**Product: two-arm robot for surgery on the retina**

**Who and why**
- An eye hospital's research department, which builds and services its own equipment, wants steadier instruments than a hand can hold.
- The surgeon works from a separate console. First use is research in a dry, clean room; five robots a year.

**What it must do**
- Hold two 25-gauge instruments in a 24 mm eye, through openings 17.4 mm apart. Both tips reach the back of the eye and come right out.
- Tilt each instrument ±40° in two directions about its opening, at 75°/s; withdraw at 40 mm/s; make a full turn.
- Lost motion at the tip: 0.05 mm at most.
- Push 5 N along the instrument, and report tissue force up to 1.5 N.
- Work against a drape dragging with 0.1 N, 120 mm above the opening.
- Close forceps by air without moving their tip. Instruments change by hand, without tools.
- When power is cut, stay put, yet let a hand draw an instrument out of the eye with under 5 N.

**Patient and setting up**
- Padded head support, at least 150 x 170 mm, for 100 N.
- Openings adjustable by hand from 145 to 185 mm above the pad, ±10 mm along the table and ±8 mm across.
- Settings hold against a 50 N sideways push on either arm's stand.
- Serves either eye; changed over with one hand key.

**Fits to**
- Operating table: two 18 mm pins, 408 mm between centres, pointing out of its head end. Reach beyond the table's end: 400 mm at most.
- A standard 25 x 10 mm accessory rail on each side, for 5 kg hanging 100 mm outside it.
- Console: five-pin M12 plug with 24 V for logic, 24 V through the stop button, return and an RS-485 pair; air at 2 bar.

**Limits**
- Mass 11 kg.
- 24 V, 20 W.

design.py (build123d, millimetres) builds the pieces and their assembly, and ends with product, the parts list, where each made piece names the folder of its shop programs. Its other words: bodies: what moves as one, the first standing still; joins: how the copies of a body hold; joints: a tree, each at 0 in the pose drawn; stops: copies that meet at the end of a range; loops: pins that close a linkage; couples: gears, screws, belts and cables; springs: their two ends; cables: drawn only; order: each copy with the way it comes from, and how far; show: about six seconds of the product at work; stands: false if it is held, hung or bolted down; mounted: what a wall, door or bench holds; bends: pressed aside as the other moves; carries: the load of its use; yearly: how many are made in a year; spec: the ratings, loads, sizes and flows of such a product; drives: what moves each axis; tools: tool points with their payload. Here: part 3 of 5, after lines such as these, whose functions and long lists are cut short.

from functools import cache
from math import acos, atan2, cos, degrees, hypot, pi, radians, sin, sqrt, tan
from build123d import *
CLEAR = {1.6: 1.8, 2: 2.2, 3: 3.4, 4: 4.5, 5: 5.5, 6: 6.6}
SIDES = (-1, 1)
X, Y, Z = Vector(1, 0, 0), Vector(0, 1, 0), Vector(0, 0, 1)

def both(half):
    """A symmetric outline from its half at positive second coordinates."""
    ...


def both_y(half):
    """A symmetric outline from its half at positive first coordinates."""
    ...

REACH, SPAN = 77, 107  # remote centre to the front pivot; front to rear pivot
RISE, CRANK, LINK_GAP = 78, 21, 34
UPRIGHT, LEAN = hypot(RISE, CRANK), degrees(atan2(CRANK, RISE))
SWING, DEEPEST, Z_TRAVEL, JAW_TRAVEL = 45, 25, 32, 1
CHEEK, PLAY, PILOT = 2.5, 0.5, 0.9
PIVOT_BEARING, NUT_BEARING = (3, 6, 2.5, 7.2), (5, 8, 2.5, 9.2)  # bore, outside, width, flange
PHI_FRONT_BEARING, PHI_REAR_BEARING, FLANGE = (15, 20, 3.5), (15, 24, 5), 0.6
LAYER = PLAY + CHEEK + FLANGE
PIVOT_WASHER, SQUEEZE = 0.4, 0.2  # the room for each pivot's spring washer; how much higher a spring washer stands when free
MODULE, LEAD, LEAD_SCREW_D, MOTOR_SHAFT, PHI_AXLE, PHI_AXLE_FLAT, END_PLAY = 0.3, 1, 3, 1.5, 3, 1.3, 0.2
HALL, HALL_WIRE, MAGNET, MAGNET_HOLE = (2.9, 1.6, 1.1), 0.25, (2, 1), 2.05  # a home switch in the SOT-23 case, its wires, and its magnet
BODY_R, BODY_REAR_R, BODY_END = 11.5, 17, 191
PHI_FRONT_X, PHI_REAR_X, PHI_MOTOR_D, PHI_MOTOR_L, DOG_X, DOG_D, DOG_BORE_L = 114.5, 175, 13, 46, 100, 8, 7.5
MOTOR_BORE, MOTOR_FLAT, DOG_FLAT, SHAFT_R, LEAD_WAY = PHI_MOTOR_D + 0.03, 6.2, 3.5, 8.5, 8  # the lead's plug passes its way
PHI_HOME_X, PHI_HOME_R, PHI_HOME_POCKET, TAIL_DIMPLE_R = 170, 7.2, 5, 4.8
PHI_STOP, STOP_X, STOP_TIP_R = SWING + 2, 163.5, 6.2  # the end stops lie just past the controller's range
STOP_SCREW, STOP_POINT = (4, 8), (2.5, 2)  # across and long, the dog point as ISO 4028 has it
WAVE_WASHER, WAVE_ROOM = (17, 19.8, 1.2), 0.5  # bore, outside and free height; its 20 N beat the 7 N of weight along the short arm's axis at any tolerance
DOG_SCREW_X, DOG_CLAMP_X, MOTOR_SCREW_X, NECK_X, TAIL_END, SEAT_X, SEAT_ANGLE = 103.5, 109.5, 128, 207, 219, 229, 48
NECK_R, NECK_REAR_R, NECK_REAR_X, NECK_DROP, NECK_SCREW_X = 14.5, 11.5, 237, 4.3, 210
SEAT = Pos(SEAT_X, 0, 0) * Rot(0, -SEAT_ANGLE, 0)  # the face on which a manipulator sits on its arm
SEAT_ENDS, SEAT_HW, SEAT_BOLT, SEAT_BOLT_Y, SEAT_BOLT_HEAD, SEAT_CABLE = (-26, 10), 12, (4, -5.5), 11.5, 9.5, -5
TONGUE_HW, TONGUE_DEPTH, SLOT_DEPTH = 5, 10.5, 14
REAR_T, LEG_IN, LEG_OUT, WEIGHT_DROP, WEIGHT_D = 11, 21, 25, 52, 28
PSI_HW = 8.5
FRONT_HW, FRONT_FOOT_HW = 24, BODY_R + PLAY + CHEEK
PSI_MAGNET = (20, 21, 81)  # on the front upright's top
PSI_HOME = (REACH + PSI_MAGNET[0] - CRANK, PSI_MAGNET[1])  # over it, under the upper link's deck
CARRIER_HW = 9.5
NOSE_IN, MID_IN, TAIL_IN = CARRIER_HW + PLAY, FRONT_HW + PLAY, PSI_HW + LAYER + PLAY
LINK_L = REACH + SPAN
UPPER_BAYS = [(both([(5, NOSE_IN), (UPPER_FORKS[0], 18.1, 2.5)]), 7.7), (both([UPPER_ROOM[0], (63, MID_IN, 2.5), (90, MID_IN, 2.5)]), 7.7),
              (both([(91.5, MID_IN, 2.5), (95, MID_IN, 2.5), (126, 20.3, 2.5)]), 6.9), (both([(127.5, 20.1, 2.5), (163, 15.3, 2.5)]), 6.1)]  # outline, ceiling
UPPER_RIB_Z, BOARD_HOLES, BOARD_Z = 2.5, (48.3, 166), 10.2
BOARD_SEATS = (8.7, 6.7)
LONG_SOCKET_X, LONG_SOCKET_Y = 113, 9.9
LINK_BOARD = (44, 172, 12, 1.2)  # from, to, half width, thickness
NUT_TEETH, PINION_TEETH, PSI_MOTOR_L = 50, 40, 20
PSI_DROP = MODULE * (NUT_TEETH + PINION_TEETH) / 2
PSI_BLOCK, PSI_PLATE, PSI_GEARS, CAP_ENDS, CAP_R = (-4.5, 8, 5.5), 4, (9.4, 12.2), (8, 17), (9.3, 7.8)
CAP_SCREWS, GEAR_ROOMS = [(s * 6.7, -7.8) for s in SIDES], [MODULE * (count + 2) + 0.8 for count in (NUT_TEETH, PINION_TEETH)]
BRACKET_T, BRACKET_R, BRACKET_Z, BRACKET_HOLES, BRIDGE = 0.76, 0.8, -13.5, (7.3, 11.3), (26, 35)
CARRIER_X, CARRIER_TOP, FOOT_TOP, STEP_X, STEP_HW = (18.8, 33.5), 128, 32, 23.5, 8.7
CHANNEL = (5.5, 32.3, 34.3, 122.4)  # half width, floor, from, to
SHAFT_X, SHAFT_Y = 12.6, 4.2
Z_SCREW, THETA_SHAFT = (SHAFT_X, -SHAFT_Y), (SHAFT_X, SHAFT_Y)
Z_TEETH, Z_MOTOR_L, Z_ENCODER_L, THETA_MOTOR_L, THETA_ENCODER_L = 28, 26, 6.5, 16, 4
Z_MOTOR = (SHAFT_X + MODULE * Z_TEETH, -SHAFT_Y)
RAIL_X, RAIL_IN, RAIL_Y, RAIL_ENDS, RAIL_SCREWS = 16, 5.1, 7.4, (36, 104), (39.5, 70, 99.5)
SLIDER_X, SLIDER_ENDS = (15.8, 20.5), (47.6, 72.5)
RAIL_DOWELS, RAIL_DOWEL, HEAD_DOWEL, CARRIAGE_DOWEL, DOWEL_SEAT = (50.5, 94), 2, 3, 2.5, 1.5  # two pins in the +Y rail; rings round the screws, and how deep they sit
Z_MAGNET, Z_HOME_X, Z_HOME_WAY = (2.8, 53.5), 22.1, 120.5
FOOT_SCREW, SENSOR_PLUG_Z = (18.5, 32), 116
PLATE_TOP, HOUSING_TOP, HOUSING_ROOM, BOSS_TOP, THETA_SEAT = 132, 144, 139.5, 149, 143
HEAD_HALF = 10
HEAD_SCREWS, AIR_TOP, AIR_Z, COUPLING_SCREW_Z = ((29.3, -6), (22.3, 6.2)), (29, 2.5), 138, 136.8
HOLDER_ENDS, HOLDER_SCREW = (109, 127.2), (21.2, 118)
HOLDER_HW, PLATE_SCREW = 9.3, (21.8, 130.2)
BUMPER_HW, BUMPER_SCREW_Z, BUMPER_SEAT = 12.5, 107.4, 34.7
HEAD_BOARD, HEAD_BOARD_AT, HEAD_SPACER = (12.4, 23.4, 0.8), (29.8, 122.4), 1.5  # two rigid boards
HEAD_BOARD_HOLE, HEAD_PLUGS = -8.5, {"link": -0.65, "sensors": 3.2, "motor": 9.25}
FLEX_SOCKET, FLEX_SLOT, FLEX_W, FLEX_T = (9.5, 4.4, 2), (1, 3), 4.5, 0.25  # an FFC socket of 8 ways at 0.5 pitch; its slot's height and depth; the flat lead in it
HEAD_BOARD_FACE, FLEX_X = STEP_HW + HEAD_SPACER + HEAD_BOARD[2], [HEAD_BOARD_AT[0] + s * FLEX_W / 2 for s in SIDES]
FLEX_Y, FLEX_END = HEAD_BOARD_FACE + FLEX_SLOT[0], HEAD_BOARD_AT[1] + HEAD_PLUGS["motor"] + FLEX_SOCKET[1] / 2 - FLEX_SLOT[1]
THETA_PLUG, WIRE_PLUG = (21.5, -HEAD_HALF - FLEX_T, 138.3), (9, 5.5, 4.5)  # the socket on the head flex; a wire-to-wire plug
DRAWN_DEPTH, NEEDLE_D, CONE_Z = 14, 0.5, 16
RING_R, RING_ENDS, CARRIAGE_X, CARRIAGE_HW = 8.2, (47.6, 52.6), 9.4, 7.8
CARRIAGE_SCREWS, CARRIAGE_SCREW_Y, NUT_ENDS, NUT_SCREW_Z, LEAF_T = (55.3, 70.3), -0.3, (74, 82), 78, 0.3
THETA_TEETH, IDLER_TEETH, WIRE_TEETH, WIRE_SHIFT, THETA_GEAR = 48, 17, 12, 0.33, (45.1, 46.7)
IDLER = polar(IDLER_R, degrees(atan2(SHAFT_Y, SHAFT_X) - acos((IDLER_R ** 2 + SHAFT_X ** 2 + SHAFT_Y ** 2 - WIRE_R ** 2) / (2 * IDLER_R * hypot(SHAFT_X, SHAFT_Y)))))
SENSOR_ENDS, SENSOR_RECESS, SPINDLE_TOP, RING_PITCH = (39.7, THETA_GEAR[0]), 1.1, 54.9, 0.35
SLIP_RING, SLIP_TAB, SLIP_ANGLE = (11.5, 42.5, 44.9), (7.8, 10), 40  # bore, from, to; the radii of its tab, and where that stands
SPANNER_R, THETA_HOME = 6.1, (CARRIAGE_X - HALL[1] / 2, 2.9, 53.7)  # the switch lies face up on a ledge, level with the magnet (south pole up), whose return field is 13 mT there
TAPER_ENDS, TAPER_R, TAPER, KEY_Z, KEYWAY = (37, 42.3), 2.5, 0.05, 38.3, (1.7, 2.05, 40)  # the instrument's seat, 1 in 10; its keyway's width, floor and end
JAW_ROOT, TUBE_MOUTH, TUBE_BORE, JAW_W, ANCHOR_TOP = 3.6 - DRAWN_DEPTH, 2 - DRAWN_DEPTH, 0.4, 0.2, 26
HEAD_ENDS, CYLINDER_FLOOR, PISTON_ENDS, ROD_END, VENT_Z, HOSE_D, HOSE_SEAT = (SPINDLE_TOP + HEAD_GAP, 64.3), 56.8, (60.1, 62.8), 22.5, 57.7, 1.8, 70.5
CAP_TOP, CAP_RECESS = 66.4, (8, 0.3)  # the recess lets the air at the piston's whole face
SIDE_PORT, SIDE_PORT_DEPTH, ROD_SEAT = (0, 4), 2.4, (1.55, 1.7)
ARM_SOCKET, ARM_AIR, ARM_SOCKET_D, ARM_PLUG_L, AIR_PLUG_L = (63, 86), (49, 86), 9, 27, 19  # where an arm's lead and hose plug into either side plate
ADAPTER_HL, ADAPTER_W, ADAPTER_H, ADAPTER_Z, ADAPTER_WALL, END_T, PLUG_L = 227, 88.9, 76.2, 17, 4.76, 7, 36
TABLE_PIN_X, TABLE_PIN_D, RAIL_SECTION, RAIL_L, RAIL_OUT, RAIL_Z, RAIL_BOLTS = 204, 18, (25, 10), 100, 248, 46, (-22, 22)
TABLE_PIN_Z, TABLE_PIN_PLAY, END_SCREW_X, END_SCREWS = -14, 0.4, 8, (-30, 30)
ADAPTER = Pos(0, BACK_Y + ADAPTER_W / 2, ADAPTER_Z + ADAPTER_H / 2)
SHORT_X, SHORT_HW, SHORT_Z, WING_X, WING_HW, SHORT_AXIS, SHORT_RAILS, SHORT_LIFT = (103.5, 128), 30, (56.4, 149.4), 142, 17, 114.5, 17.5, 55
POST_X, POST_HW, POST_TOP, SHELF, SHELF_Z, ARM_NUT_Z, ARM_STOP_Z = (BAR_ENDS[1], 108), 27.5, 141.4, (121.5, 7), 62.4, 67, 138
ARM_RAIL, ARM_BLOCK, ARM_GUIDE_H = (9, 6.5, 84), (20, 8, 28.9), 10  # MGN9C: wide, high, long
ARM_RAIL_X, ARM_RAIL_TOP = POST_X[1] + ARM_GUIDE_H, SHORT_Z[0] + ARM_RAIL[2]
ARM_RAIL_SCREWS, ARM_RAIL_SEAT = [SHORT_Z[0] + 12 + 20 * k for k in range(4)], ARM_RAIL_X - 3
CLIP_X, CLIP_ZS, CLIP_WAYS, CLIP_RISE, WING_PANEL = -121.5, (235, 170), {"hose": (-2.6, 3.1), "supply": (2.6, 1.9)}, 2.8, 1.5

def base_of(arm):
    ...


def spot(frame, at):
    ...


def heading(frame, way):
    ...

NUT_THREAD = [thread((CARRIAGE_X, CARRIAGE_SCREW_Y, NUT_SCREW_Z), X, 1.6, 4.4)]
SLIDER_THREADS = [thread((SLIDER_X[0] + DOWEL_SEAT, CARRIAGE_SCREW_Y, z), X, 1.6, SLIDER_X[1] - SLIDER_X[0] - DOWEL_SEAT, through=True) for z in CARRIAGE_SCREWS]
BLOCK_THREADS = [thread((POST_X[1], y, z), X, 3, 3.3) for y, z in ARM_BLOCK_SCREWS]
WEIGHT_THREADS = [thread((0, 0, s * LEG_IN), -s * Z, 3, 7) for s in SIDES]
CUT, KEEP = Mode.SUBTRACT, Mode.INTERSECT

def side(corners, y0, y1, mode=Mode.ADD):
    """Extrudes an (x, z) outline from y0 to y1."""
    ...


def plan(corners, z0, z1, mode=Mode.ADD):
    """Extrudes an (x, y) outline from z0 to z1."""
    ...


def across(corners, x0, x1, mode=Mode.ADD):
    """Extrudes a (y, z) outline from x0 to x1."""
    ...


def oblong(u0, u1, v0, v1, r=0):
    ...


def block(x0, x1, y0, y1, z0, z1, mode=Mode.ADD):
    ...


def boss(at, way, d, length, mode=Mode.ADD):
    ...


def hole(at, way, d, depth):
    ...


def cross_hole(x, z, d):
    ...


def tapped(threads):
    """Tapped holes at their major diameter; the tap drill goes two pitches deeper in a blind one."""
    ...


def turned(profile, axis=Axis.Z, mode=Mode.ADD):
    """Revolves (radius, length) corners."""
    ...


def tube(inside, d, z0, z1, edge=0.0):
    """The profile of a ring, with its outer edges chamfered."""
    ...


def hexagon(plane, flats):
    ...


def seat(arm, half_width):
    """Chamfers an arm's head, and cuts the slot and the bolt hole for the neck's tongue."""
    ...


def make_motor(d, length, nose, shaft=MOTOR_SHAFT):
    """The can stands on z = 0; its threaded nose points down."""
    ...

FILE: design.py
def make_phi_gearmotor():
    with BuildPart() as p:
        add(make_motor(PHI_MOTOR_D, PHI_MOTOR_L - 6, 0, PHI_AXLE))
        block(MOTOR_FLAT, PHI_MOTOR_D, -5, 5, MOTOR_SCREW_X - PHI_FRONT_X - 2, MOTOR_SCREW_X - PHI_FRONT_X + 3, CUT)
    return p.part


def make_encoder(d, start, length):
    with BuildPart() as p:
        turned(tube(0, d, start, start + length, 0.2))
    return p.part


def make_motor_shaft(length, d=MOTOR_SHAFT, flat=None):
    with BuildPart() as p:
        turned(tube(0, d, -length, 1.95, 0.2))
        if flat:
            block(flat, d, -d, d, -length, -1.5, CUT)
    return p.part


def make_lead_screw(z0, z1, ends):
    """Rolled thread from z0 to z1, drawn as rings; ends: (diameter, length) below and above."""
    r = LEAD_SCREW_D / 2
    rings = [q for k in range(1, int((z1 - z0) / LEAD) - 1) for q in ((r, z0 + k * LEAD), (r - 0.3, z0 + (k + 0.35) * LEAD), (r, z0 + (k + 0.7) * LEAD))]
    (d0, l0), (d1, l1) = ends
    with BuildPart() as p:
        turned([(0, z0), (r, z0), *rings, (r, z1), (0, z1)])
        boss((0, 0, z0), -Z, d0, l0)
        boss((0, 0, z1), Z, d1, l1)
    return p.part


def make_psi_nut():
    """Its head holds the second half of the nut, and the spring that keeps the halves on opposite flanks."""
    x0 = PSI_BLOCK[0] - FLANGE
    with BuildPart() as p:
        turned([(1.52, x0 - 5), (2.95, x0 - 5), (2.95, x0), (NUT_BEARING[0] / 2, x0), (NUT_BEARING[0] / 2, 13), (1.52, 13)])
    return p.part


def make_z_nut():
    with BuildPart() as p:
        plan(oblong(CARRIAGE_X, 15.5, -7.4, 1.4, 0.6), *NUT_ENDS)
        hole((*Z_SCREW, NUT_ENDS[0]), Z, LEAD_SCREW_D + 0.04, 10)
        tapped(NUT_THREAD)
    return p.part


def make_guide_rails():
    """The two V rails of the ball guide, joined by its end stops."""
    with BuildPart() as p:
        for s in SIDES:
            plan([(RAIL_X, s * RAIL_IN), (RAIL_X + 0.9, s * RAIL_IN), (RAIL_X + 1.4, s * (RAIL_IN + 0.5)), (RAIL_X + 1.9, s * RAIL_IN), (CARRIER_X[0], s * RAIL_IN), (CARRIER_X[0], s * CARRIER_HW), (RAIL_X, s * CARRIER_HW)], *RAIL_ENDS)
            for z in RAIL_SCREWS:
                hole((RAIL_X, s * RAIL_Y, z), X, CLEAR[1.6], 3)
                hole((RAIL_X, s * RAIL_Y, z), X, 3.2, 1.7)
            for k in range(8):
                hole((RAIL_X + 1.4, s * CARRIER_HW, 44 + 7.4 * k), -s * Y, 1.5, 0.4)
        for z in RAIL_DOWELS:
            hole((RAIL_X, RAIL_Y, z), X, RAIL_DOWEL + 0.01, 3)
        for z0, z1 in ((RAIL_ENDS[0], SLIDER_ENDS[0] - DEEPEST + DRAWN_DEPTH - 0.1), (SLIDER_ENDS[1] + Z_TRAVEL - DEEPEST + DRAWN_DEPTH + 0.1, RAIL_ENDS[1])):
            block(RAIL_X + 1, CARRIER_X[0], -RAIL_IN - 0.5, RAIL_IN + 0.5, z0, z1)
    return p.part


def make_guide_slider():
    y = RAIL_IN - 0.04
    with BuildPart() as p:
        plan(both([(SLIDER_X[0], y), (RAIL_X + 0.9, y), (RAIL_X + 1.4, y + 0.5), (RAIL_X + 1.9, y), (SLIDER_X[1], y)]), *SLIDER_ENDS)
        for z in CARRIAGE_SCREWS:
            hole((SLIDER_X[0], CARRIAGE_SCREW_Y, z), X, CARRIAGE_DOWEL, DOWEL_SEAT)
        tapped(SLIDER_THREADS)
    return p.part


def rail_section(gap):
    """The rows of balls are drawn as ridges of the block, which lie in the rail's grooves."""
    x, y = ARM_RAIL_X - ARM_RAIL[1], ARM_RAIL[0] / 2
    return both([(x - gap, y + gap), (x + 1.3 - gap, y + gap), (x + 2, y - 0.7), (x + 2.7 + gap, y + gap), (ARM_RAIL_X, y + gap)])


def make_arm_rail():
    with BuildPart() as p:
        plan(rail_section(0), SHORT_Z[0], ARM_RAIL_TOP)
        for z in ARM_RAIL_SCREWS:
            hole((ARM_RAIL_X, 0, z), -X, 3.5, ARM_RAIL[1])
            hole((ARM_RAIL_SEAT, 0, z), -X, 6, ARM_RAIL[1])
    return p.part


def make_arm_block():
    ends = ARM_RAIL_TOP - ARM_BLOCK[2], ARM_RAIL_TOP
    with BuildPart() as p:
        block(POST_X[1], POST_X[1] + ARM_BLOCK[1], -ARM_BLOCK[0] / 2, ARM_BLOCK[0] / 2, *ends)
        plan(rail_section(0.2), *ends, CUT)
        tapped(BLOCK_THREADS)
    return p.part


def make_counterweight():
    with BuildPart() as p:
        turned(tube(0, WEIGHT_D, -LEG_IN, LEG_IN, 2))
        tapped(WEIGHT_THREADS)
    return p.part


def make_force_sensor():
    with BuildPart() as p:
        turned(tube(8, 14, *SENSOR_ENDS, 0.5))
        turned(tube(SLIP_RING[0] - 0.1, 15, SLIP_RING[1] - 0.1, SENSOR_ENDS[1]), mode=CUT)
        for z, way in zip(SENSOR_ENDS, (Z, -Z)):
            hole((0, 0, z), way, 8.2, SENSOR_RECESS)
    return p.part


def make_slip_ring():
    """The sensor's standing part, with the tab that holds it to the carriage and lets its lead out."""
    inside, z0, z1 = SLIP_RING
    with BuildPart() as p:
        turned(tube(inside, 14, z0, z1))
        side([(6.2, z0 + 1), (SLIP_TAB[1], z0 + 1), (SLIP_TAB[1], RING_ENDS[0]), (SLIP_TAB[0], RING_ENDS[0]), (SLIP_TAB[0], z1), (6.2, z1)], -2, 2)
    return p.part


def make_needle():
    """The tube, on a hub that reaches up to the piston; the rod's anchor passes through the hub's slot."""
    top, slot_top = PISTON_ENDS[0] + ROD_SEAT[1], ANCHOR_TOP + JAW_TRAVEL + 0.1
    with BuildPart() as p:
        turned([(TUBE_BORE / 2, TUBE_MOUTH), (NEEDLE_D / 2, TUBE_MOUTH), (NEEDLE_D / 2, ROD_END), (0.75, ROD_END), (0.75, top), (0, top), (0, slot_top), (TUBE_BORE / 2, slot_top)])
        block(-1, 1, -0.3, 0.3, ANCHOR_TOP - 1.5, slot_top, CUT)
    return p.part


def make_forceps_rod():
    """Two jaws on spring leaves 0.1 thick. They meet at two thirds of the tube's stroke, and the rest of it pinches them with 0.2 N,
    which holds 0.13 N; a bridge and a cup anchor their rod in the body."""
    tip, knee = -DRAWN_DEPTH, TUBE_MOUTH - JAW_TRAVEL
    with BuildPart() as p:
        turned(tube(0, TUBE_BORE - 0.04, JAW_ROOT, ANCHOR_TOP))
        side(both_y([(0.02, JAW_ROOT), (0.07, TUBE_MOUTH), (0.19, knee), (0.19, tip + 0.15), (0.12, tip), (0.29, tip), (0.29, knee), (0.17, TUBE_MOUTH), (0.12, JAW_ROOT + 0.1)]), -JAW_W / 2, JAW_W / 2)
        block(-1, 1, -0.25, 0.25, ANCHOR_TOP - 1, ANCHOR_TOP)
        turned(tube(1.6, 3.06, ROD_END - JAW_TRAVEL, ANCHOR_TOP))
    return p.part


def make_o_ring():
    with BuildPart() as p:
        Torus(4.5, 0.5)
    return p.part


def make_hose_barb():
    with BuildPart() as p:
        turned([(0.35, -2.2), (0.58, -2.2), (0.58, 0), (1.1, 0), (1.1, 5), (0.55, 5), (0.55, 6.5), (0.7, 6.5), (0.5, 8), (0.35, 8)])
    return p.part


def make_air_fitting(length, hose):
    with BuildPart() as p:
        turned([(0.6, -2.5), (1.5, -2.5), (1.5, 0), (2.6, 0), (2.6, length - 2), (2, length - 2), (2, length - 1), (3, length - 1), (3, length), (hose / 2, length), (hose / 2, 1), (0.6, 1)])
    return p.part


def make_plug(length, width, height, slot=True):
    """A board connector's body, standing on z = 0."""
    with BuildPart() as p:
        block(-length / 2, length / 2, -width / 2, width / 2, 0, height)
        if slot:
            block(0.8 - length / 2, length / 2 - 0.8, -width / 4, width / 4, height / 2, height, CUT)
    return p.part


def make_cable_clip():
    y = TAIL_IN + CHEEK + BRACKET_T
    with BuildPart() as p:
        block(5.4, 13.2, y, y + 0.7, -2, 5.5)
        boss((5.4, y + 2.3, 5.5), X, 4.6, 7.8)
        hole((5.4, y + 2.3, 5.5), X, 3.2, 7.8)
        for x in BRACKET_HOLES:
            cross_hole(x, 0, CLEAR[1.6])
    return p.part


def make_hose_clip():
    with BuildPart() as p:
        plan(oblong(-7, 7, -6, 6, 1), 0, 1)
        side(both_y([(5, 1), (5, 5.2, 1.5)]), -3, 3)
        for x, d in CLIP_WAYS.values():
            cross_hole(x, CLIP_RISE, d)
            block(x - 0.35 * d, x + 0.35 * d, -3, 3, CLIP_RISE, 6, CUT)
    return p.part


def make_lead_clip():
    with BuildPart() as p:
        block(-1.5, 1.5, -2.3, 1.6, 0, 0.3)
        boss((-1.5, -2.3, 0.7), X, 1.4, 3)
        hole((-1.5, -2.3, 0.7), X, 0.85, 3)
        hole((0, 0, 0), Z, CLEAR[1.6], 1)
    return p.part


def make_flex_plug():
    """Its slot opens toward +y."""
    with BuildPart() as p:
        add(make_plug(*FLEX_SOCKET, False))
        block(-FLEX_W / 2 - 0.03, FLEX_W / 2 + 0.03, FLEX_SOCKET[1] / 2 - FLEX_SLOT[1], FLEX_SOCKET[1], FLEX_SLOT[0], FLEX_SLOT[0] + FLEX_T, CUT)
    return p.part


def make_encoder_lead():
    """The flat lead of the Z motor and its encoder, from the encoder's cap over into the head board's socket."""
    top, y, out = HOUSING_TOP + Z_MOTOR_L + Z_ENCODER_L, Z_MOTOR[1], FLEX_Y + FLEX_T
    with BuildPart() as p:
        across([(y, top), (FLEX_Y, top, 9), (FLEX_Y, FLEX_END), (out, FLEX_END), (out, top + FLEX_T, 9 + FLEX_T), (y, top + FLEX_T)], 15, 35)
        side([(17.5, top + 1), (24.5, top + 1), (30.5, 150, 60), (FLEX_X[1], 138), (FLEX_X[1], FLEX_END), (FLEX_X[0], FLEX_END), (FLEX_X[0], 135), (24.2, 138), (23.5, 150, 60)], -10, 15, KEEP)
    return p.part


def make_theta_lead():
    """The Theta motor's flat lead, from its encoder's cap past the Z motor into the socket on the head flex."""
    (x, face, z), top = THETA_PLUG, THETA_SEAT + THETA_MOTOR_L + THETA_ENCODER_L
    y, end, (x0, x1) = face - FLEX_SLOT[0], z + FLEX_SOCKET[1] / 2 - FLEX_SLOT[1], [x + s * FLEX_W / 2 for s in SIDES]
    with BuildPart() as p:
        across([(SHAFT_Y, top), (y, top, 6), (y, end), (y - FLEX_T, end), (y - FLEX_T, top + FLEX_T, 6 + FLEX_T), (SHAFT_Y, top + FLEX_T)], 10, 25)
        side([(10.5, top + 1), (14, top + 1), (20.5, 157, 10), (21.5, 147), (x1, 145), (x1, end), (x0, end), (x0, 143), (18, 147), (17, 156, 6)], -15, 10, KEEP)
    return p.part


def make_head_flex():
    """Stuck to the gear housing's side, it takes the Theta motor's flat lead on; its tail drops into the head board's socket."""
    face, root = -HEAD_HALF, 140
    with BuildPart() as p:
        across([(face, root), (-FLEX_Y, 135.6), (-FLEX_Y, FLEX_END), (-FLEX_Y - FLEX_T, FLEX_END), (-FLEX_Y - FLEX_T, 135.7), (face - FLEX_T, root)], 26, 35)
        side([(FLEX_X[0], root), (FLEX_X[0], FLEX_END), (FLEX_X[1], FLEX_END), (FLEX_X[1], 134.5), (34.5, 134.5, 1), (34.5, root)], -15, 0, KEEP)
        side([(27, root), (34.5, root), (34.5, 146, 3.5), (27, 146, 3.5), (26.5, 142), (16, 142, 1), (16, 134.5, 1), (27, 134.5, 1)], face - FLEX_T, face)
    return p.part


def make_socket():
    with BuildPart() as p:
        turned([(0, -15), (8, -15), (8, 0), (10, 0), (10, 4), (6, 4), (6, -4), (0, -4)])
    return p.part


def make_panel_nut(d, flats, height):
    with BuildPart() as p:
        extrude(hexagon(Plane.XY, flats), height)
        hole((0, 0, 0), Z, d, height)
    return p.part


def make_arm_socket():
    """Its flange stands on z = 0."""
    r = ARM_SOCKET_D / 2
    with BuildPart() as p:
        turned([(0, -14), (3.5, -14), (3.5, -10), (r, -10), (r, 0), (5.5, 0), (5.5, 1.2), (3.5, 1.2), (3.5, -8), (0, -8)])
    return p.part


def make_arm_plug():
    """It latches in its socket, and lets go when its sleeve is pulled."""
    with BuildPart() as p:
        turned([(0, -8), (3.5, -8), (3.5, 1.2), (4.75, 1.2), (4.75, 18), (4, 18), (4, 23), (2.5, ARM_PLUG_L), (0.9, ARM_PLUG_L), (0.9, 22), (0, 22)])
    return p.part


def make_air_coupling():
    with BuildPart() as p:
        turned([(0.6, -2.5), (1.5, -2.5), (1.5, 0), (3.5, 0), (3.5, 5), (4, 5), (4, 12), (1.5, 12), (1.5, 5), (0.6, 5)])
    return p.part


def make_air_plug():
    with BuildPart() as p:
        turned([(0.6, 5), (1.5, 5), (1.5, 12), (2.6, 12), (2.6, AIR_PLUG_L), (1.5, AIR_PLUG_L), (1.5, 14), (0.6, 14)])
    return p.part


# ---- Where each copy stands, on which body, and how it gets there. On the manipulators, every screw goes in with a medium thread lock.

copies, bodies, joins, joints, loops, couples, stops, drives, tools, springs, bends, cables = {}, {"frame": []}, [], [], [], [], [], [], [], [], [], []
WORLD, LOCKS = Location(), ((-1, "left lock"), (1, "right lock"))


class Steps(list):
    """An order of assembly. Places and directions are given in the frame of the piece that they belong to."""

    def put(self, name, body, frame, way=None, travel=0, at=WORLD, join=None, **words):
        """One copy, or the parts of one bought unit if name and body are lists. Returns the names of the copies."""
        named = []
        for piece, owner in zip(name, body) if isinstance(name, list) else [(name, body)]:
            copies.setdefault(piece, []).append(frame * at)
            named.append(f"{piece}-{len(copies[piece])}")
            bodies.setdefault(owner, []).append(named[-1])
        self.append({"put": named, **({"from": heading(frame, way), "travel": travel} if way else {}), **words})
        if join:
            joins.append([named[0], *join])
        return named if isinstance(name, list) else named[0]

    def screw(self, name, body, frame, at, out, travel=30):
        return self.put(name, body, frame * toward(at, out), Z, travel)

    def bearing(self, name, outer, inner, frame, at, out, seat, travel=10):
        """Pressed into seat; at is the middle of its flange's outer face."""
        return self.put([name + " outer ring", name + " inner ring"], [outer, inner], frame * toward(at, -out), -Z, travel, join=(seat, "press"))

    def bond(self, name, body, frame, at, out, to, long=Y, travel=8):
        """A home switch or a magnet, glued to a face; long is the way of its length."""
        return self.put(name, body, frame * Location(Plane(Vector(at), x_dir=long, z_dir=out)), Z, travel, join=(to, "glue"))

    def group(self, name, steps, frame, way, travel):
        self.extend([{"group": name, "steps": steps}, {"put": ["@" + name], "from": heading(frame, way), "travel": travel}])


def toward(at, way):
    return Location(Plane(Vector(at), z_dir=way))


def joint(name, kind, on, moves, frame, at, axis, span=None, **words):
    joints.append({"name": name, "type": kind, "on": on, "moves": moves, "at": spot(frame, at), "axis": heading(frame, axis), **({"range": span} if span else {}), **words})


def cable(d, finish, *points):
    """points: (body, frame, place); the cable runs smoothly through them."""
    at = [spot(frame, place) for _, frame, place in points]
    ways = [((at[min(k + 1, len(at) - 1)] - p).normalized() if k < len(at) - 1 else Vector()) + ((p - at[k - 1]).normalized() if k else Vector()) for k, p in enumerate(at)]
    cables.append({"d": d, "finish": finish, "through": [[point[0], p, way.normalized()] for point, p, way in zip(points, at, ways)]})


def hall_lead(abreast, *points):
    """A home switch's supply, output and return, side by side."""
    for k in (-1, 0, 1):
        cable(HALL_WIRE, "#cfcfcf plastic", *[(body, frame, Vector(place) + abreast * k * HALL_WIRE) for body, frame, place in points])


def mesh_angle(centre, angle, count, other, other_count):
    """The angle of a gear's first tooth, so that it meshes with a gear whose first tooth stands at angle."""
    line = degrees(atan2(other[1] - centre[1], other[0] - centre[0]))
    return line + 180 + 180 / other_count - (angle - line) * count / other_count


def motor(steps, name, body, rotor, frame, way, travel):
    """A bought motor with its encoder; its face lies at the frame's origin and its shaft points to -Z."""
    return steps.put([name, name + " encoder", name + " shaft"], [body, body, rotor], frame, way, travel)


def phi_joint(n, arm_body, base):
    """The strain wave gear has no backlash, and every joint between it and the arm or the body is bonded and keyed."""
    steps, shaft_steps, body = Steps(), Steps(), n + "phi body"
    shell = steps.put("Phi body", body, base)
    steps.bond("Home magnet", body, base, (PHI_HOME_X, 0, -10.7), -Z, shell)
    steps.put("Wave washer", body, base, X, 90, toward((PHI_FRONT_X - (WAVE_ROOM + WAVE_WASHER[2]) / 2, 0, 0), X))
    shaft = shaft_steps.put("Phi shaft", arm_body, base)
    shaft_steps.bond("Home switch", arm_body, base, (PHI_HOME_X, 0, -PHI_HOME_R), -Z, shaft)
    can, _, axle = motor(shaft_steps, "Phi gearmotor", arm_body, body, base * Location(Plane((PHI_FRONT_X - 0.5, 0, 0), x_dir=Z, z_dir=X)), -Z, 60)
    joins.append([can, shaft, "glue"])
    shaft_steps.screw("Set screw M2x3", arm_body, base, (MOTOR_SCREW_X, 0, MOTOR_FLAT + 3), Z, 8)
    shaft_steps.put(["Phi front bearing inner ring", "Phi front bearing outer ring"], [arm_body, body], base, -X, 20, toward((PHI_FRONT_X, 0, 0), X), join=(shaft, "press"))
    shaft_steps.put("Drive dog", body, base, -X, 12, join=(axle, "glue"))
    shaft_steps.screw("Set screw M1.6x2", body, base, (DOG_CLAMP_X, 0, PHI_AXLE_FLAT + 2), Z, 8)
    steps.group(n + "phi shaft", shaft_steps, base, X, 100)
    steps.bearing("Phi rear bearing", body, arm_body, base, (PHI_REAR_X + PHI_REAR_BEARING[2], 0, 0), X, shell, 50)
    steps.put("Circlip", body, base, X, 50, toward((PHI_REAR_X + PHI_REAR_BEARING[2], 0, 0), X), join=(shell, "snap"))
    steps.put("Neck cone", arm_body, base, X, 45, join=(shaft, "glue"))  # thread lock
    steps.screw("Set screw M3x6", body, base, (DOG_SCREW_X, 0, -DOG_FLAT - 6), -Z, 10)
    steps.put("Stop screw", body, base * toward((STOP_X, 0, -STOP_TIP_R - STOP_SCREW[1]), -Z), Z, 12, join=(shell, "glue"))  # thread lock; down to the groove's floor, then a turn and a quarter back
    steps.put("Lead bush", arm_body, base, X, 10, toward((TAIL_END, 0, 0), -X), join=(shaft, "press"))
    neck = steps.put("Neck", arm_body, base, X, 20, join=(shaft, "glue"))
    steps.put("Cable sleeve", arm_body, base * SEAT, -Z, 15, Pos(SEAT_CABLE, 0, -TONGUE_DEPTH), join=(neck, "press"))
    steps.screw("Set screw M3x6", arm_body, base, (NECK_SCREW_X, 0, -TAIL_DIMPLE_R - 6), -Z, 16)
    joint(n + "phi", "hinge", arm_body, body, base, (PHI_REAR_X, 0, 0), X, [-SWING, SWING])
    drives.append({"joint": n + "phi", "by": [can, axle], "rated": 0.07, "peak": 0.14, "speed": 180})  # (3 mN m less the gear's drag) x 100
    return steps


def psi_drive(n, frame):
    steps, body, nut, rotor = Steps(), n + "psi housing", n + "psi nut", n + "psi rotor"
    axial = frame * Rot(0, 90, 0)
    housing = steps.put("Psi housing", body, frame)
    for x, out in ((PSI_BLOCK[0] - FLANGE, -X), (PSI_BLOCK[1] + FLANGE, X)):
        steps.bearing("Nut bearing", body, nut, frame, (x, 0, 0), out, housing)
    sleeve = steps.put("Psi nut", nut, axial, -Z, 25)
    wheel = steps.put("Nut gear", nut, axial, Z, 10, join=(sleeve, "glue"))  # bonded under a 5 N weight, which leaves the two bearings preloaded
    can, _, axle = motor(steps, "Psi motor", body, rotor, frame * toward((PSI_PLATE, 0, -PSI_DROP), -X), Z, 15)
    pinion = steps.put("Psi pinion", rotor, axial, Z, 10, Pos(PSI_DROP, 0) * Rot(0, 0, mesh_angle((0, 0), 0, NUT_TEETH, (PSI_DROP, 0), PINION_TEETH)), join=(axle, "glue"))
    cap = steps.put("Gear cap", body, frame, X, 10)
    for y, z in CAP_SCREWS:
        steps.screw("Screw M1.6x8", body, frame, (PSI_PLATE, y, z), -X)
    steps.put("Tail tube", body, frame, X, 10, join=(cap, "glue"))
    joint(n + "psi nut", "hinge", body, nut, frame, (0, 0, 0), X)
    joint(n + "psi rotor", "hinge", body, rotor, frame, (PSI_PLATE, 0, -PSI_DROP), X)
    couples.append({"follows": n + "psi rotor", "drive": n + "psi nut", "ratio": -NUT_TEETH / PINION_TEETH, "between": [pinion, wheel]})
    drives.append({"joint": n + "psi", "by": [can, axle], "rated": 0.09, "peak": 0.18, "speed": 90})  # (1.2 mN m less 0.3 for the nut's preload) x 1.25, 1 mm lead at 65 %, 20 mm of lever at the ends
    return steps, sleeve

def carrier_head(n, frame, slid, depth):
    """The carrier with its Z and Theta drives; slid is the frame of the carriage."""
    steps, guide, module, gearing = Steps(), Steps(), Steps(), Steps()
    body, carriage, spindle_body, screw, rotor, wire, idler_body = (n + k for k in ("carrier", "carriage", "spindle", "z screw", "z rotor", "theta shaft", "idler"))
    carrier = steps.put("Carrier", body, frame)
    steps.bond("Home switch", body, frame, (Z_HOME_X, CHANNEL[0], Z_MAGNET[1] + Z_TRAVEL - DEEPEST + DRAWN_DEPTH), -Y, carrier, Z)
    steps[-1].update({"from": heading(frame, -X), "travel": 20})
    for z in RAIL_DOWELS:
        steps.put("Rail dowel", body, frame, -X, 20, toward((RAIL_X + 0.2, RAIL_Y, z), X), join=(carrier, "glue"))
    _, slider = guide.put(["Guide rails", "Guide slider"], [body, carriage], frame)
    copies["Guide slider"][-1] = slid
    guide.bond("Home magnet", carriage, slid, (SLIDER_X[1], *Z_MAGNET), X, slider)
    steps.group(n + "guide", guide, frame, -X, 20)
    for s in SIDES:
        for z in RAIL_SCREWS:
            steps.screw("Screw M1.6x4", body, frame, (RAIL_X + 1.7, s * RAIL_Y, z), -X)
    for (x, y), owner in ((Z_SCREW, screw), (THETA_SHAFT, wire)):
        steps.bearing("Screw bearing", body, owner, frame, (x, y, FOOT_TOP + FLANGE), Z, carrier, 8)
    block_ = module.put("Carriage", carriage, slid)
    for z, out in ((RING_ENDS[0] - FLANGE, -Z), (RING_ENDS[1] + FLANGE, Z)):
        module.bearing("Theta bearing", carriage, spindle_body, slid, (0, 0, z), out, block_, 30)
    idler_angle = mesh_angle((0, 0), 0, THETA_TEETH, IDLER, IDLER_TEETH)
    idler = module.put("Idler", idler_body, slid, -Z, 10, Pos(*IDLER) * Rot(0, 0, idler_angle))
    module.put("Idler pin", carriage, slid, -Z, 10, toward((*IDLER, THETA_GEAR[0] - 0.1), -Z), join=(block_, "glue"))
    module.bond("Home switch", carriage, slid, THETA_HOME, Z, block_)
    for z in CARRIAGE_SCREWS:
        module.put("Carriage dowel", carriage, slid, X, 8, toward((SLIDER_X[0] - DOWEL_SEAT, CARRIAGE_SCREW_Y, z), X))
    steps.group(n + "carriage", module, slid, -X, 30)
    steps.screw("Screw M1.6x10", carriage, slid, (CARRIAGE_X, CARRIAGE_SCREW_Y, CARRIAGE_SCREWS[0]), -X)
    nut = steps.put("Z nut", carriage, slid, -X, 20)
    steps.put("Nut leaf", carriage, slid, -X, 20, Location(Plane((CARRIAGE_X - LEAF_T, CARRIAGE_SCREW_Y, 0), x_dir=Y, z_dir=X)))
    steps.screw("Screw M1.6x10", carriage, slid, (CARRIAGE_X - LEAF_T, CARRIAGE_SCREW_Y, CARRIAGE_SCREWS[1]), -X)
    steps.screw("Screw M1.6x4", carriage, slid, (CARRIAGE_X - LEAF_T, CARRIAGE_SCREW_Y, NUT_SCREW_Z), -X)
    spindle_ = steps.put("Theta spindle", spindle_body, slid, -Z, 30)
    ring = steps.put("Spindle nut", spindle_body, slid, Z, 25, join=(spindle_, "glue"))  # thread lock, once the bearings' play is out
    steps.bond("Home magnet", spindle_body, slid, (0, -SPANNER_R, SPINDLE_TOP - MAGNET[1]), Z, ring)
    sensor, slip_ring = steps.put(["Force sensor", "Slip ring"], [spindle_body, carriage], slid, at=Rot(0, 0, SLIP_ANGLE), join=(spindle_, "glue"),
                                  path=[heading(slid, Z * -8), heading(slid, X * -25)])  # thread lock
    joins.append([slip_ring, block_, "glue"])
    clamp = Steps()
    sleeve = clamp.put("Clamp sleeve", spindle_body, slid, join=(sensor, "glue"))  # thread lock
    collet = clamp.put("Clamp collet", spindle_body, slid, -Z, 15, join=(sleeve, "press"))
    clamp.put("Set screw M1.6x3", spindle_body, slid * toward((KEYWAY[1] + 3.1, 0, KEY_Z), X), Z, 8, join=(sleeve, "glue"))  # the instrument's key; thread lock
    steps.group(n + "clamp", clamp, slid, -Z, 20)
    steps.put("Z spring", screw, frame, -Y, 15, Pos(*Z_SCREW, FOOT_TOP + FLANGE))  # its 7.7 N, more than the drive's 6.1, take up the play of both bearings
    lead_screw = steps.put("Z lead screw", screw, frame, Z, 105, Pos(*Z_SCREW))
    pinion = steps.put("Pinion wire", wire, frame, Z, 105, Pos(*THETA_SHAFT) * Rot(0, 0, mesh_angle(IDLER, idler_angle, IDLER_TEETH, THETA_SHAFT, WIRE_TEETH)))
    for x, y in HEAD_SCREWS:
        steps.put("Head dowel", body, frame, Z, 12, Pos(x, y, CARRIER_TOP - DOWEL_SEAT))
    plate = gearing.put("Bearing plate", body, frame)
    for (x, y), owner in ((Z_SCREW, screw), (THETA_SHAFT, wire)):
        gearing.bearing("Screw bearing", body, owner, frame, (x, y, CARRIER_TOP - FLANGE), -Z, plate)
    steps.group(n + "bearing plate", gearing, frame, Z, 15)
    wheel = steps.put("Z gear", screw, frame, Z, 8, Pos(*Z_SCREW), join=(lead_screw, "glue"))
    steps.put("Shaft coupling", wire, frame, Z, 8, Pos(*THETA_SHAFT), join=(pinion, "glue"))
    motors = Steps()
    housing = motors.put("Gear housing", body, frame)
    z_can, z_cap, z_axle = motor(motors, "Z motor", body, rotor, frame * Pos(*Z_MOTOR, HOUSING_TOP), Z, 20)
    theta_can, theta_cap, theta_axle = motor(motors, "Theta gearmotor", body, wire, frame * Pos(*THETA_SHAFT, THETA_SEAT), Z, 20)
    drive = motors.put("Z pinion", rotor, frame, -Z, 10, Pos(*Z_MOTOR) * Rot(0, 0, mesh_angle(Z_SCREW, 0, Z_TEETH, Z_MOTOR, Z_TEETH)), join=(z_axle, "glue"))
    steps.group(n + "gear housing", motors, frame, Z, 15)
    for x, y in HEAD_SCREWS:
        steps.screw("Screw M2x20", body, frame, (x, y, HOUSING_TOP - DOWEL_SEAT), Z, 40)
    steps.screw("Set screw M1.6x2", wire, frame, (SHAFT_X, SHAFT_Y + MOTOR_SHAFT / 2 + 2, COUPLING_SCREW_Z), Y, 10)
    for s in SIDES:
        steps.screw("Screw M2x2", body, frame, (SHAFT_X, s * HEAD_HALF, COUPLING_SCREW_Z), s * Y, 8)  # plugs
    steps.screw("Air outlet", body, frame, (*AIR_TOP, HOUSING_TOP), Z, 35)
    steps.screw("Air inlet", body, frame, (32.5, AIR_TOP[1], AIR_Z), X, 10)
    steps.put("Instrument holder", body, frame, -X, 25)
    steps.put("Bumper", body, frame, X, 20)
    steps.screw("Screw M1.6x4", body, frame, (BUMPER_SEAT, 0, BUMPER_SCREW_Z), X)
    for s in SIDES:
        steps.screw("Screw M1.6x5", body, frame, (HOLDER_SCREW[0], s * 11.5, HOLDER_SCREW[1]), s * Y)
        steps.screw("Screw M1.6x2", body, frame, (PLATE_SCREW[0], s * HEAD_HALF, PLATE_SCREW[1]), s * Y, 8)
        board = frame * Location(Plane((HEAD_BOARD_AT[0], s * (STEP_HW + HEAD_SPACER), HEAD_BOARD_AT[1]), x_dir=-s * X, z_dir=s * Y))
        steps.put("Spacer 1.6x1.5", body, board, Z, 10, Pos(0, HEAD_BOARD_HOLE, -HEAD_SPACER))
        laminate = steps.put("Head board", body, board, Z, 10)
        steps.put("Flex plug", body, board, Z, 10, Pos(0, HEAD_PLUGS["motor"], HEAD_BOARD[2]), join=(laminate, "solder"))
        steps.screw("Screw M1.6x5", body, board, (0, HEAD_BOARD_HOLE, HEAD_BOARD[2]), Z)
    steps.put("Encoder lead", body, frame, Z, 60, join=(z_cap, "glue"))  # soldered to the encoder's pins and potted
    steps.put("Sensor plug", body, frame * Location(Plane((CARRIER_X[1], 0, SENSOR_PLUG_Z), x_dir=Y, z_dir=X)), Z, 10, join=(carrier, "glue"))
    foot = frame * Location(Plane((FOOT_SCREW[0], CARRIER_HW, FOOT_SCREW[1]), x_dir=-X, z_dir=Y))
    steps.put("Lead clip", body, foot, Z, 10)
    steps.screw("Screw M1.6x3", body, foot, (0, 0, 0.3), Z)
    flex = steps.put("Head flex", body, frame, path=[heading(frame, Z * 4), heading(frame, Y * -10)], join=(housing, "glue"))
    steps.put("Flex plug", body, frame * Location(Plane(THETA_PLUG, x_dir=X, z_dir=-Y)), Z, 10, join=(flex, "solder"))
    steps.put("Theta lead", body, frame, path=[heading(frame, Z * 4), heading(frame, Y * -25)], join=(theta_cap, "glue"))  # potted on the encoder's pins
    joint(n + "z", "slide", body, carriage, slid, (RAIL_X, 0, 60), -Z, [DEEPEST - depth - Z_TRAVEL, DEEPEST - depth])
    joint(n + "theta", "hinge", carriage, spindle_body, slid, (0, 0, 50), Z, [-180, 180])
    joint(n + "idler", "hinge", carriage, idler_body, slid, (*IDLER, 46), Z)
    for owner, (x, y) in ((screw, Z_SCREW), (wire, THETA_SHAFT), (rotor, Z_MOTOR)):
        joint(owner, "hinge", body, owner, frame, (x, y, CARRIER_TOP if owner != rotor else HOUSING_TOP), Z)
    couples.extend([{"follows": screw, "drive": n + "z", "ratio": 360 / LEAD, "between": [lead_screw, nut], "unit": True},
                    {"follows": rotor, "drive": screw, "ratio": -1, "between": [drive, wheel]},
                    {"follows": n + "idler", "drive": n + "theta", "ratio": -THETA_TEETH / IDLER_TEETH, "between": [idler, spindle_]},
                    {"follows": wire, "drive": n + "idler", "ratio": -IDLER_TEETH / WIRE_TEETH, "between": [pinion, idler]}])
    drives.extend([{"joint": n + "z", "by": [z_can, z_axle], "rated": 6.1, "peak": 12, "speed": 50},  # (2 mN m less 0.5 for the preloads, the gears and the carriage's weight), 1 mm lead at 65 %
                   {"joint": n + "theta", "by": [theta_can, theta_axle], "rated": 0.01, "peak": 0.02, "speed": 720}])  # 0.3 mN m x 15 x 4 x 0.6
    return steps, collet


def instrument(n, slid, collet):
    """Air forceps: the jaws stand still. The piston slides the tube down over them and shuts them; without air the spring lets them open."""
    steps, inside, body, sheath = Steps(), Steps(), n + "spindle", n + "tube"
    shell = steps.put("Instrument body", body, slid, join=(collet, "clamp"))
    rod, needle = steps.put(["Forceps rod", "Needle"], [body, sheath], slid, Z, 85, join=(shell, "glue"))
    spring = steps.put("Return spring", body, slid, Z, 12, Pos(0, 0, CYLINDER_FLOOR))
    piston = inside.put("Piston", sheath, slid, join=(needle, "glue"))
    inside.put("Piston seal", sheath, slid, Z, 5, Pos(0, 0, sum(PISTON_ENDS) / 2))
    steps.group(n + "piston", inside, slid, Z, 10)
    cap = steps.put("Instrument cap", body, slid, Z, 8, join=(shell, "glue"))
    steps.put("Hose barb", body, slid, Z, 15, Pos(*SIDE_PORT, CAP_TOP), join=(cap, "glue"))
    joint(n + "grip", "slide", body, sheath, slid, (0, 0, 60), -Z, [0, JAW_TRAVEL])
    bends.append([rod, needle])
    springs.append({"copy": spring, "from": [body, spot(slid, (0, 0, CYLINDER_FLOOR))], "to": [sheath, spot(slid, (0, 0, PISTON_ENDS[0]))]})
    drives.append({"joint": n + "grip", "by": [shell, piston], "rated": 7.5, "peak": 9.8, "speed": 10})  # 10 mm bore at 2 bar, less the spring's 6.6 to 4.4 N and the seal's 1.5 N
    tools.append({"on": rod, "at": spot(slid, (0, 0, -DRAWN_DEPTH)), "payload_kg": 0.005})
    return steps


def manipulator(arm, arm_body):
    """Returns its order of assembly and the frames of its links."""
    n, base, lean = arm["name"] + " ", base_of(arm), Rot(0, arm["psi"], 0)
    top, middle = spot(lean, (CRANK, 0, RISE)), spot(lean, (CRANK, 0, RISE - LINK_GAP))
    screw_line = top + X * SPAN - middle
    along = Rot(0, -degrees(atan2(screw_line.Z, screw_line.X)), 0)
    f = {"phi body": base, "rear upright": base * Pos(LINK_L, 0, 0) * lean * Rot(0, LEAN, 0), "front upright": base * Pos(REACH, 0, 0) * lean,
         "upper link": base * Pos(top), "lower link": base * Pos(middle), "strut": base * Pos(middle + X * REACH) * along,
         "psi housing": base * Pos(top + X * LINK_L) * along, "carrier": base * lean}
    f["spindle"] = f["carriage"] = f["carrier"] * Pos(0, 0, DRAWN_DEPTH - arm["depth"])
    steps, named = phi_joint(n, arm_body, base), {}

    def bench(key, *seats):
        """A link with its bearings pressed in; seats: (inner member, place, face, whether a spacer is bonded behind the bearing)."""
        work = Steps()
        named[key] = work.put(key.capitalize(), n + key, f[key])
        for inner, (x, z), face, spacer in seats:
            for s in SIDES:
                _, ring = work.bearing("Pivot bearing", n + key, n + inner, f[key], (x, s * face, z), s * Y, named[key])
                if spacer:
                    work.put("Pivot spacer", n + inner, f[key] * toward((x, s * (face - LAYER), z), s * Y), -Z, 4, join=(ring, "glue"))
        return work

    def link(key, work, way, travel):
        steps.group(n + key, work, base, way, travel)

    def pivot(kind, key, inner, at, face):
        """One screw locates the link; the spring washer on the other preloads the pair of bearings."""
        steps.screw(kind, n + inner, f[key], (at[0], face, at[1]), Y, 15)
        sprung, head = Steps(), f[key] * toward((at[0], -face, at[1]), -Y)
        sprung.put(kind, n + inner, head, at=Pos(0, 0, PIVOT_WASHER))
        sprung.put("Pivot washer", n + inner, head, -Z, 14, Pos(0, 0, -SQUEEZE / 2))
        steps.group(f"{n}{key} on {inner}", sprung, head, Z, 15)

    link("rear upright", bench("rear upright", ("phi body", (0, 0), BODY_REAR_R + 2 * LAYER, False), ("psi housing", (0, UPRIGHT), PSI_HW + LAYER, False)), heading(lean * Rot(0, LEAN, 0), Z), 90)
    pivot("Long pivot screw", "rear upright", "phi body", (0, 0), BODY_REAR_R + 2 * LAYER)
    steps.put("Counterweight", n + "rear upright", f["rear upright"], -Z, 30, Pos(0, 0, -WEIGHT_DROP) * Rot(90, 0, 0))
    for s in SIDES:
        steps.screw("Screw M3x8", n + "rear upright", f["rear upright"], (0, s * (LEG_OUT - 1.5), -WEIGHT_DROP), s * Y)
    drive, sleeve = psi_drive(n, f["psi housing"])
    steps.group(n + "psi drive", drive, f["psi housing"], X, 40)
    strut = bench("strut", ("front upright", (0, 0), FRONT_HW + LAYER, False))
    lead_screw = strut.put("Psi lead screw", n + "strut", f["strut"], X, 12, Rot(0, 90, 0), join=(named["strut"], "glue"))  # thread lock
    steps.group(n + "strut", strut, f["strut"], -X, 60)
    upright = bench("front upright", ("phi body", (0, 0), BODY_R + LAYER, False))
    upright.bond("Home magnet", n + "front upright", f["front upright"], PSI_MAGNET, Z, named["front upright"])
    link("front upright", upright, -X, 45)
    pivot("Pivot screw", "front upright", "phi body", (0, 0), BODY_R + LAYER)
    link("lower link", bench("lower link", ("carrier", (0, 0), CARRIER_HW + LAYER, False), ("front upright", (REACH, 0), FRONT_HW + 2 * LAYER, True)), -X, 60)
    pivot("Long pivot screw", "lower link", "front upright", (REACH, 0), FRONT_HW + 2 * LAYER)
    upper = bench("upper link", ("carrier", (0, 0), CARRIER_HW + LAYER, False), ("front upright", (REACH, 0), FRONT_HW + LAYER, False), ("psi housing", (LINK_L, 0), PSI_HW + 2 * LAYER, True))
    upper.bond("Home switch", n + "upper link", f["upper link"], (*PSI_HOME, UPPER_BAYS[1][1]), -Z, named["upper link"], travel=20)
    link("upper link", upper, Z, 35)
    pivot("Pivot screw", "upper link", "front upright", (REACH, 0), FRONT_HW + LAYER)
    pivot("Long pivot screw", "upper link", "psi housing", (LINK_L, 0), PSI_HW + 2 * LAYER)
    head, collet = carrier_head(n, f["carrier"], f["carriage"], arm["depth"])
    steps.group(n + "carrier", head, base, -X, 40)
    for key in ("upper link", "lower link"):
        pivot("Pivot screw", key, "carrier", (0, 0), CARRIER_HW + LAYER)
    deck, body = f["upper link"], n + "upper link"
    for x, z, spacer in zip(BOARD_HOLES, BOARD_SEATS, ("Spacer 2x1.5", "Spacer 2x3.5")):
        steps.put(spacer, body, deck, Z, 15, Pos(x, 0, z))
    board = steps.put("Link board", body, deck, Z, 20, Pos(0, 0, BOARD_Z))
    for x in BOARD_HOLES:
        steps.screw("Screw M2x8", body, deck, (x, 0, BOARD_Z + LINK_BOARD[3]), Z)
    for s in SIDES:
        steps.put("Long socket", body, deck, Z, 15, Pos(LONG_SOCKET_X, s * LONG_SOCKET_Y, BOARD_Z + LINK_BOARD[3]), join=(board, "solder"))
    tail = deck * Pos(LINK_L, 0, 0)
    bracket = steps.put("Cable bracket", body, tail, X, 40)
    steps.put("Phi plug", body, tail, -Z, 10, Pos(sum(BRIDGE) / 2, 0, BRACKET_Z) * Rot(180, 0, 90), join=(bracket, "glue"))
    steps.put("Cable clip", body, tail, Y, 10)
    for s in SIDES:
        for x in BRACKET_HOLES:
            steps.screw("Screw M1.6x4" if s > 0 else "Screw M1.6x3", body, tail, (x, s * (TAIL_IN + CHEEK + BRACKET_T) + (s > 0) * 0.7, 0), s * Y)
    tool = instrument(n, f["carriage"], collet)
    steps.extend([{"group": n + "instrument", "steps": tool}, {"put": [f"@{n}instrument"], "path": [heading(f["carriage"], move) for move in (Z * 41, X * -1, Z * 28.2, X * -40)]}])

    joint(n + "psi", "hinge", n + "phi body", n + "rear upright", f["rear upright"], (0, 0, 0), Y, [-SWING - arm["psi"], SWING - arm["psi"]])
    for on, moves in (("phi body", "front upright"), ("front upright", "lower link"), ("rear upright", "upper link"), ("rear upright", "psi housing"), ("upper link", "carrier")):
        frame, at = {"lower link": (f[moves], (REACH, 0, 0)), "upper link": (tail, (0, 0, 0)), "carrier": (deck, (0, 0, 0))}.get(moves, (f[moves], (0, 0, 0)))
        joint(n + moves + " pivot", "hinge", n + on, n + moves, frame, at, Y)
    joint(n + "psi screw", "slide", n + "psi housing", n + "strut", f["psi housing"], (0, 0, 0), X, [screw_line.length - 133.3, screw_line.length - 86.3])
    for a, b, frame, at in (("upper link", "front upright", deck, (REACH, 0, 0)), ("lower link", "carrier", f["lower link"], (0, 0, 0)), ("strut", "front upright", f["strut"], (0, 0, 0))):
        loops.append({"between": [n + a, n + b], "at": spot(frame, at), "axis": heading(frame, Y)})
    couples.append({"follows": n + "psi nut", "drive": n + "psi screw", "ratio": -360 / LEAD, "between": [sleeve, lead_screw], "unit": True})
    return steps, f


def table_adapter(steps):
    beam = steps.put("Adapter beam", "frame", ADAPTER)
    for s in SIDES:
        end = ADAPTER * Rot(0, 0, 90 - 90 * s) * Pos(ADAPTER_HL, 0, 0)
        steps.put("Adapter end", "frame", end, X, 50)
        for y in END_SCREWS:
            steps.screw("Screw M4x10", "frame", end, (-END_SCREW_X, y, -ADAPTER_H / 2), -Z)
        steps.screw("Thumb screw", "frame", end, (TABLE_PIN_X - ADAPTER_HL, 0, -ADAPTER_H / 2 - 1), -Z)
        rail = end * Pos(RAIL_OUT - ADAPTER_HL, 0, RAIL_Z - ADAPTER.position.Z)
        for y in RAIL_BOLTS:
            steps.put("Rail spacer", "frame", rail, X, 20, toward((0, y, 0), -X))
        steps.put("Side rail", "frame", rail, X, 20)
        for y in RAIL_BOLTS:
            steps.screw("Screw M6x30", "frame", rail, (RAIL_SECTION[1] - 6.5, y, 0), X, 40)
    return beam
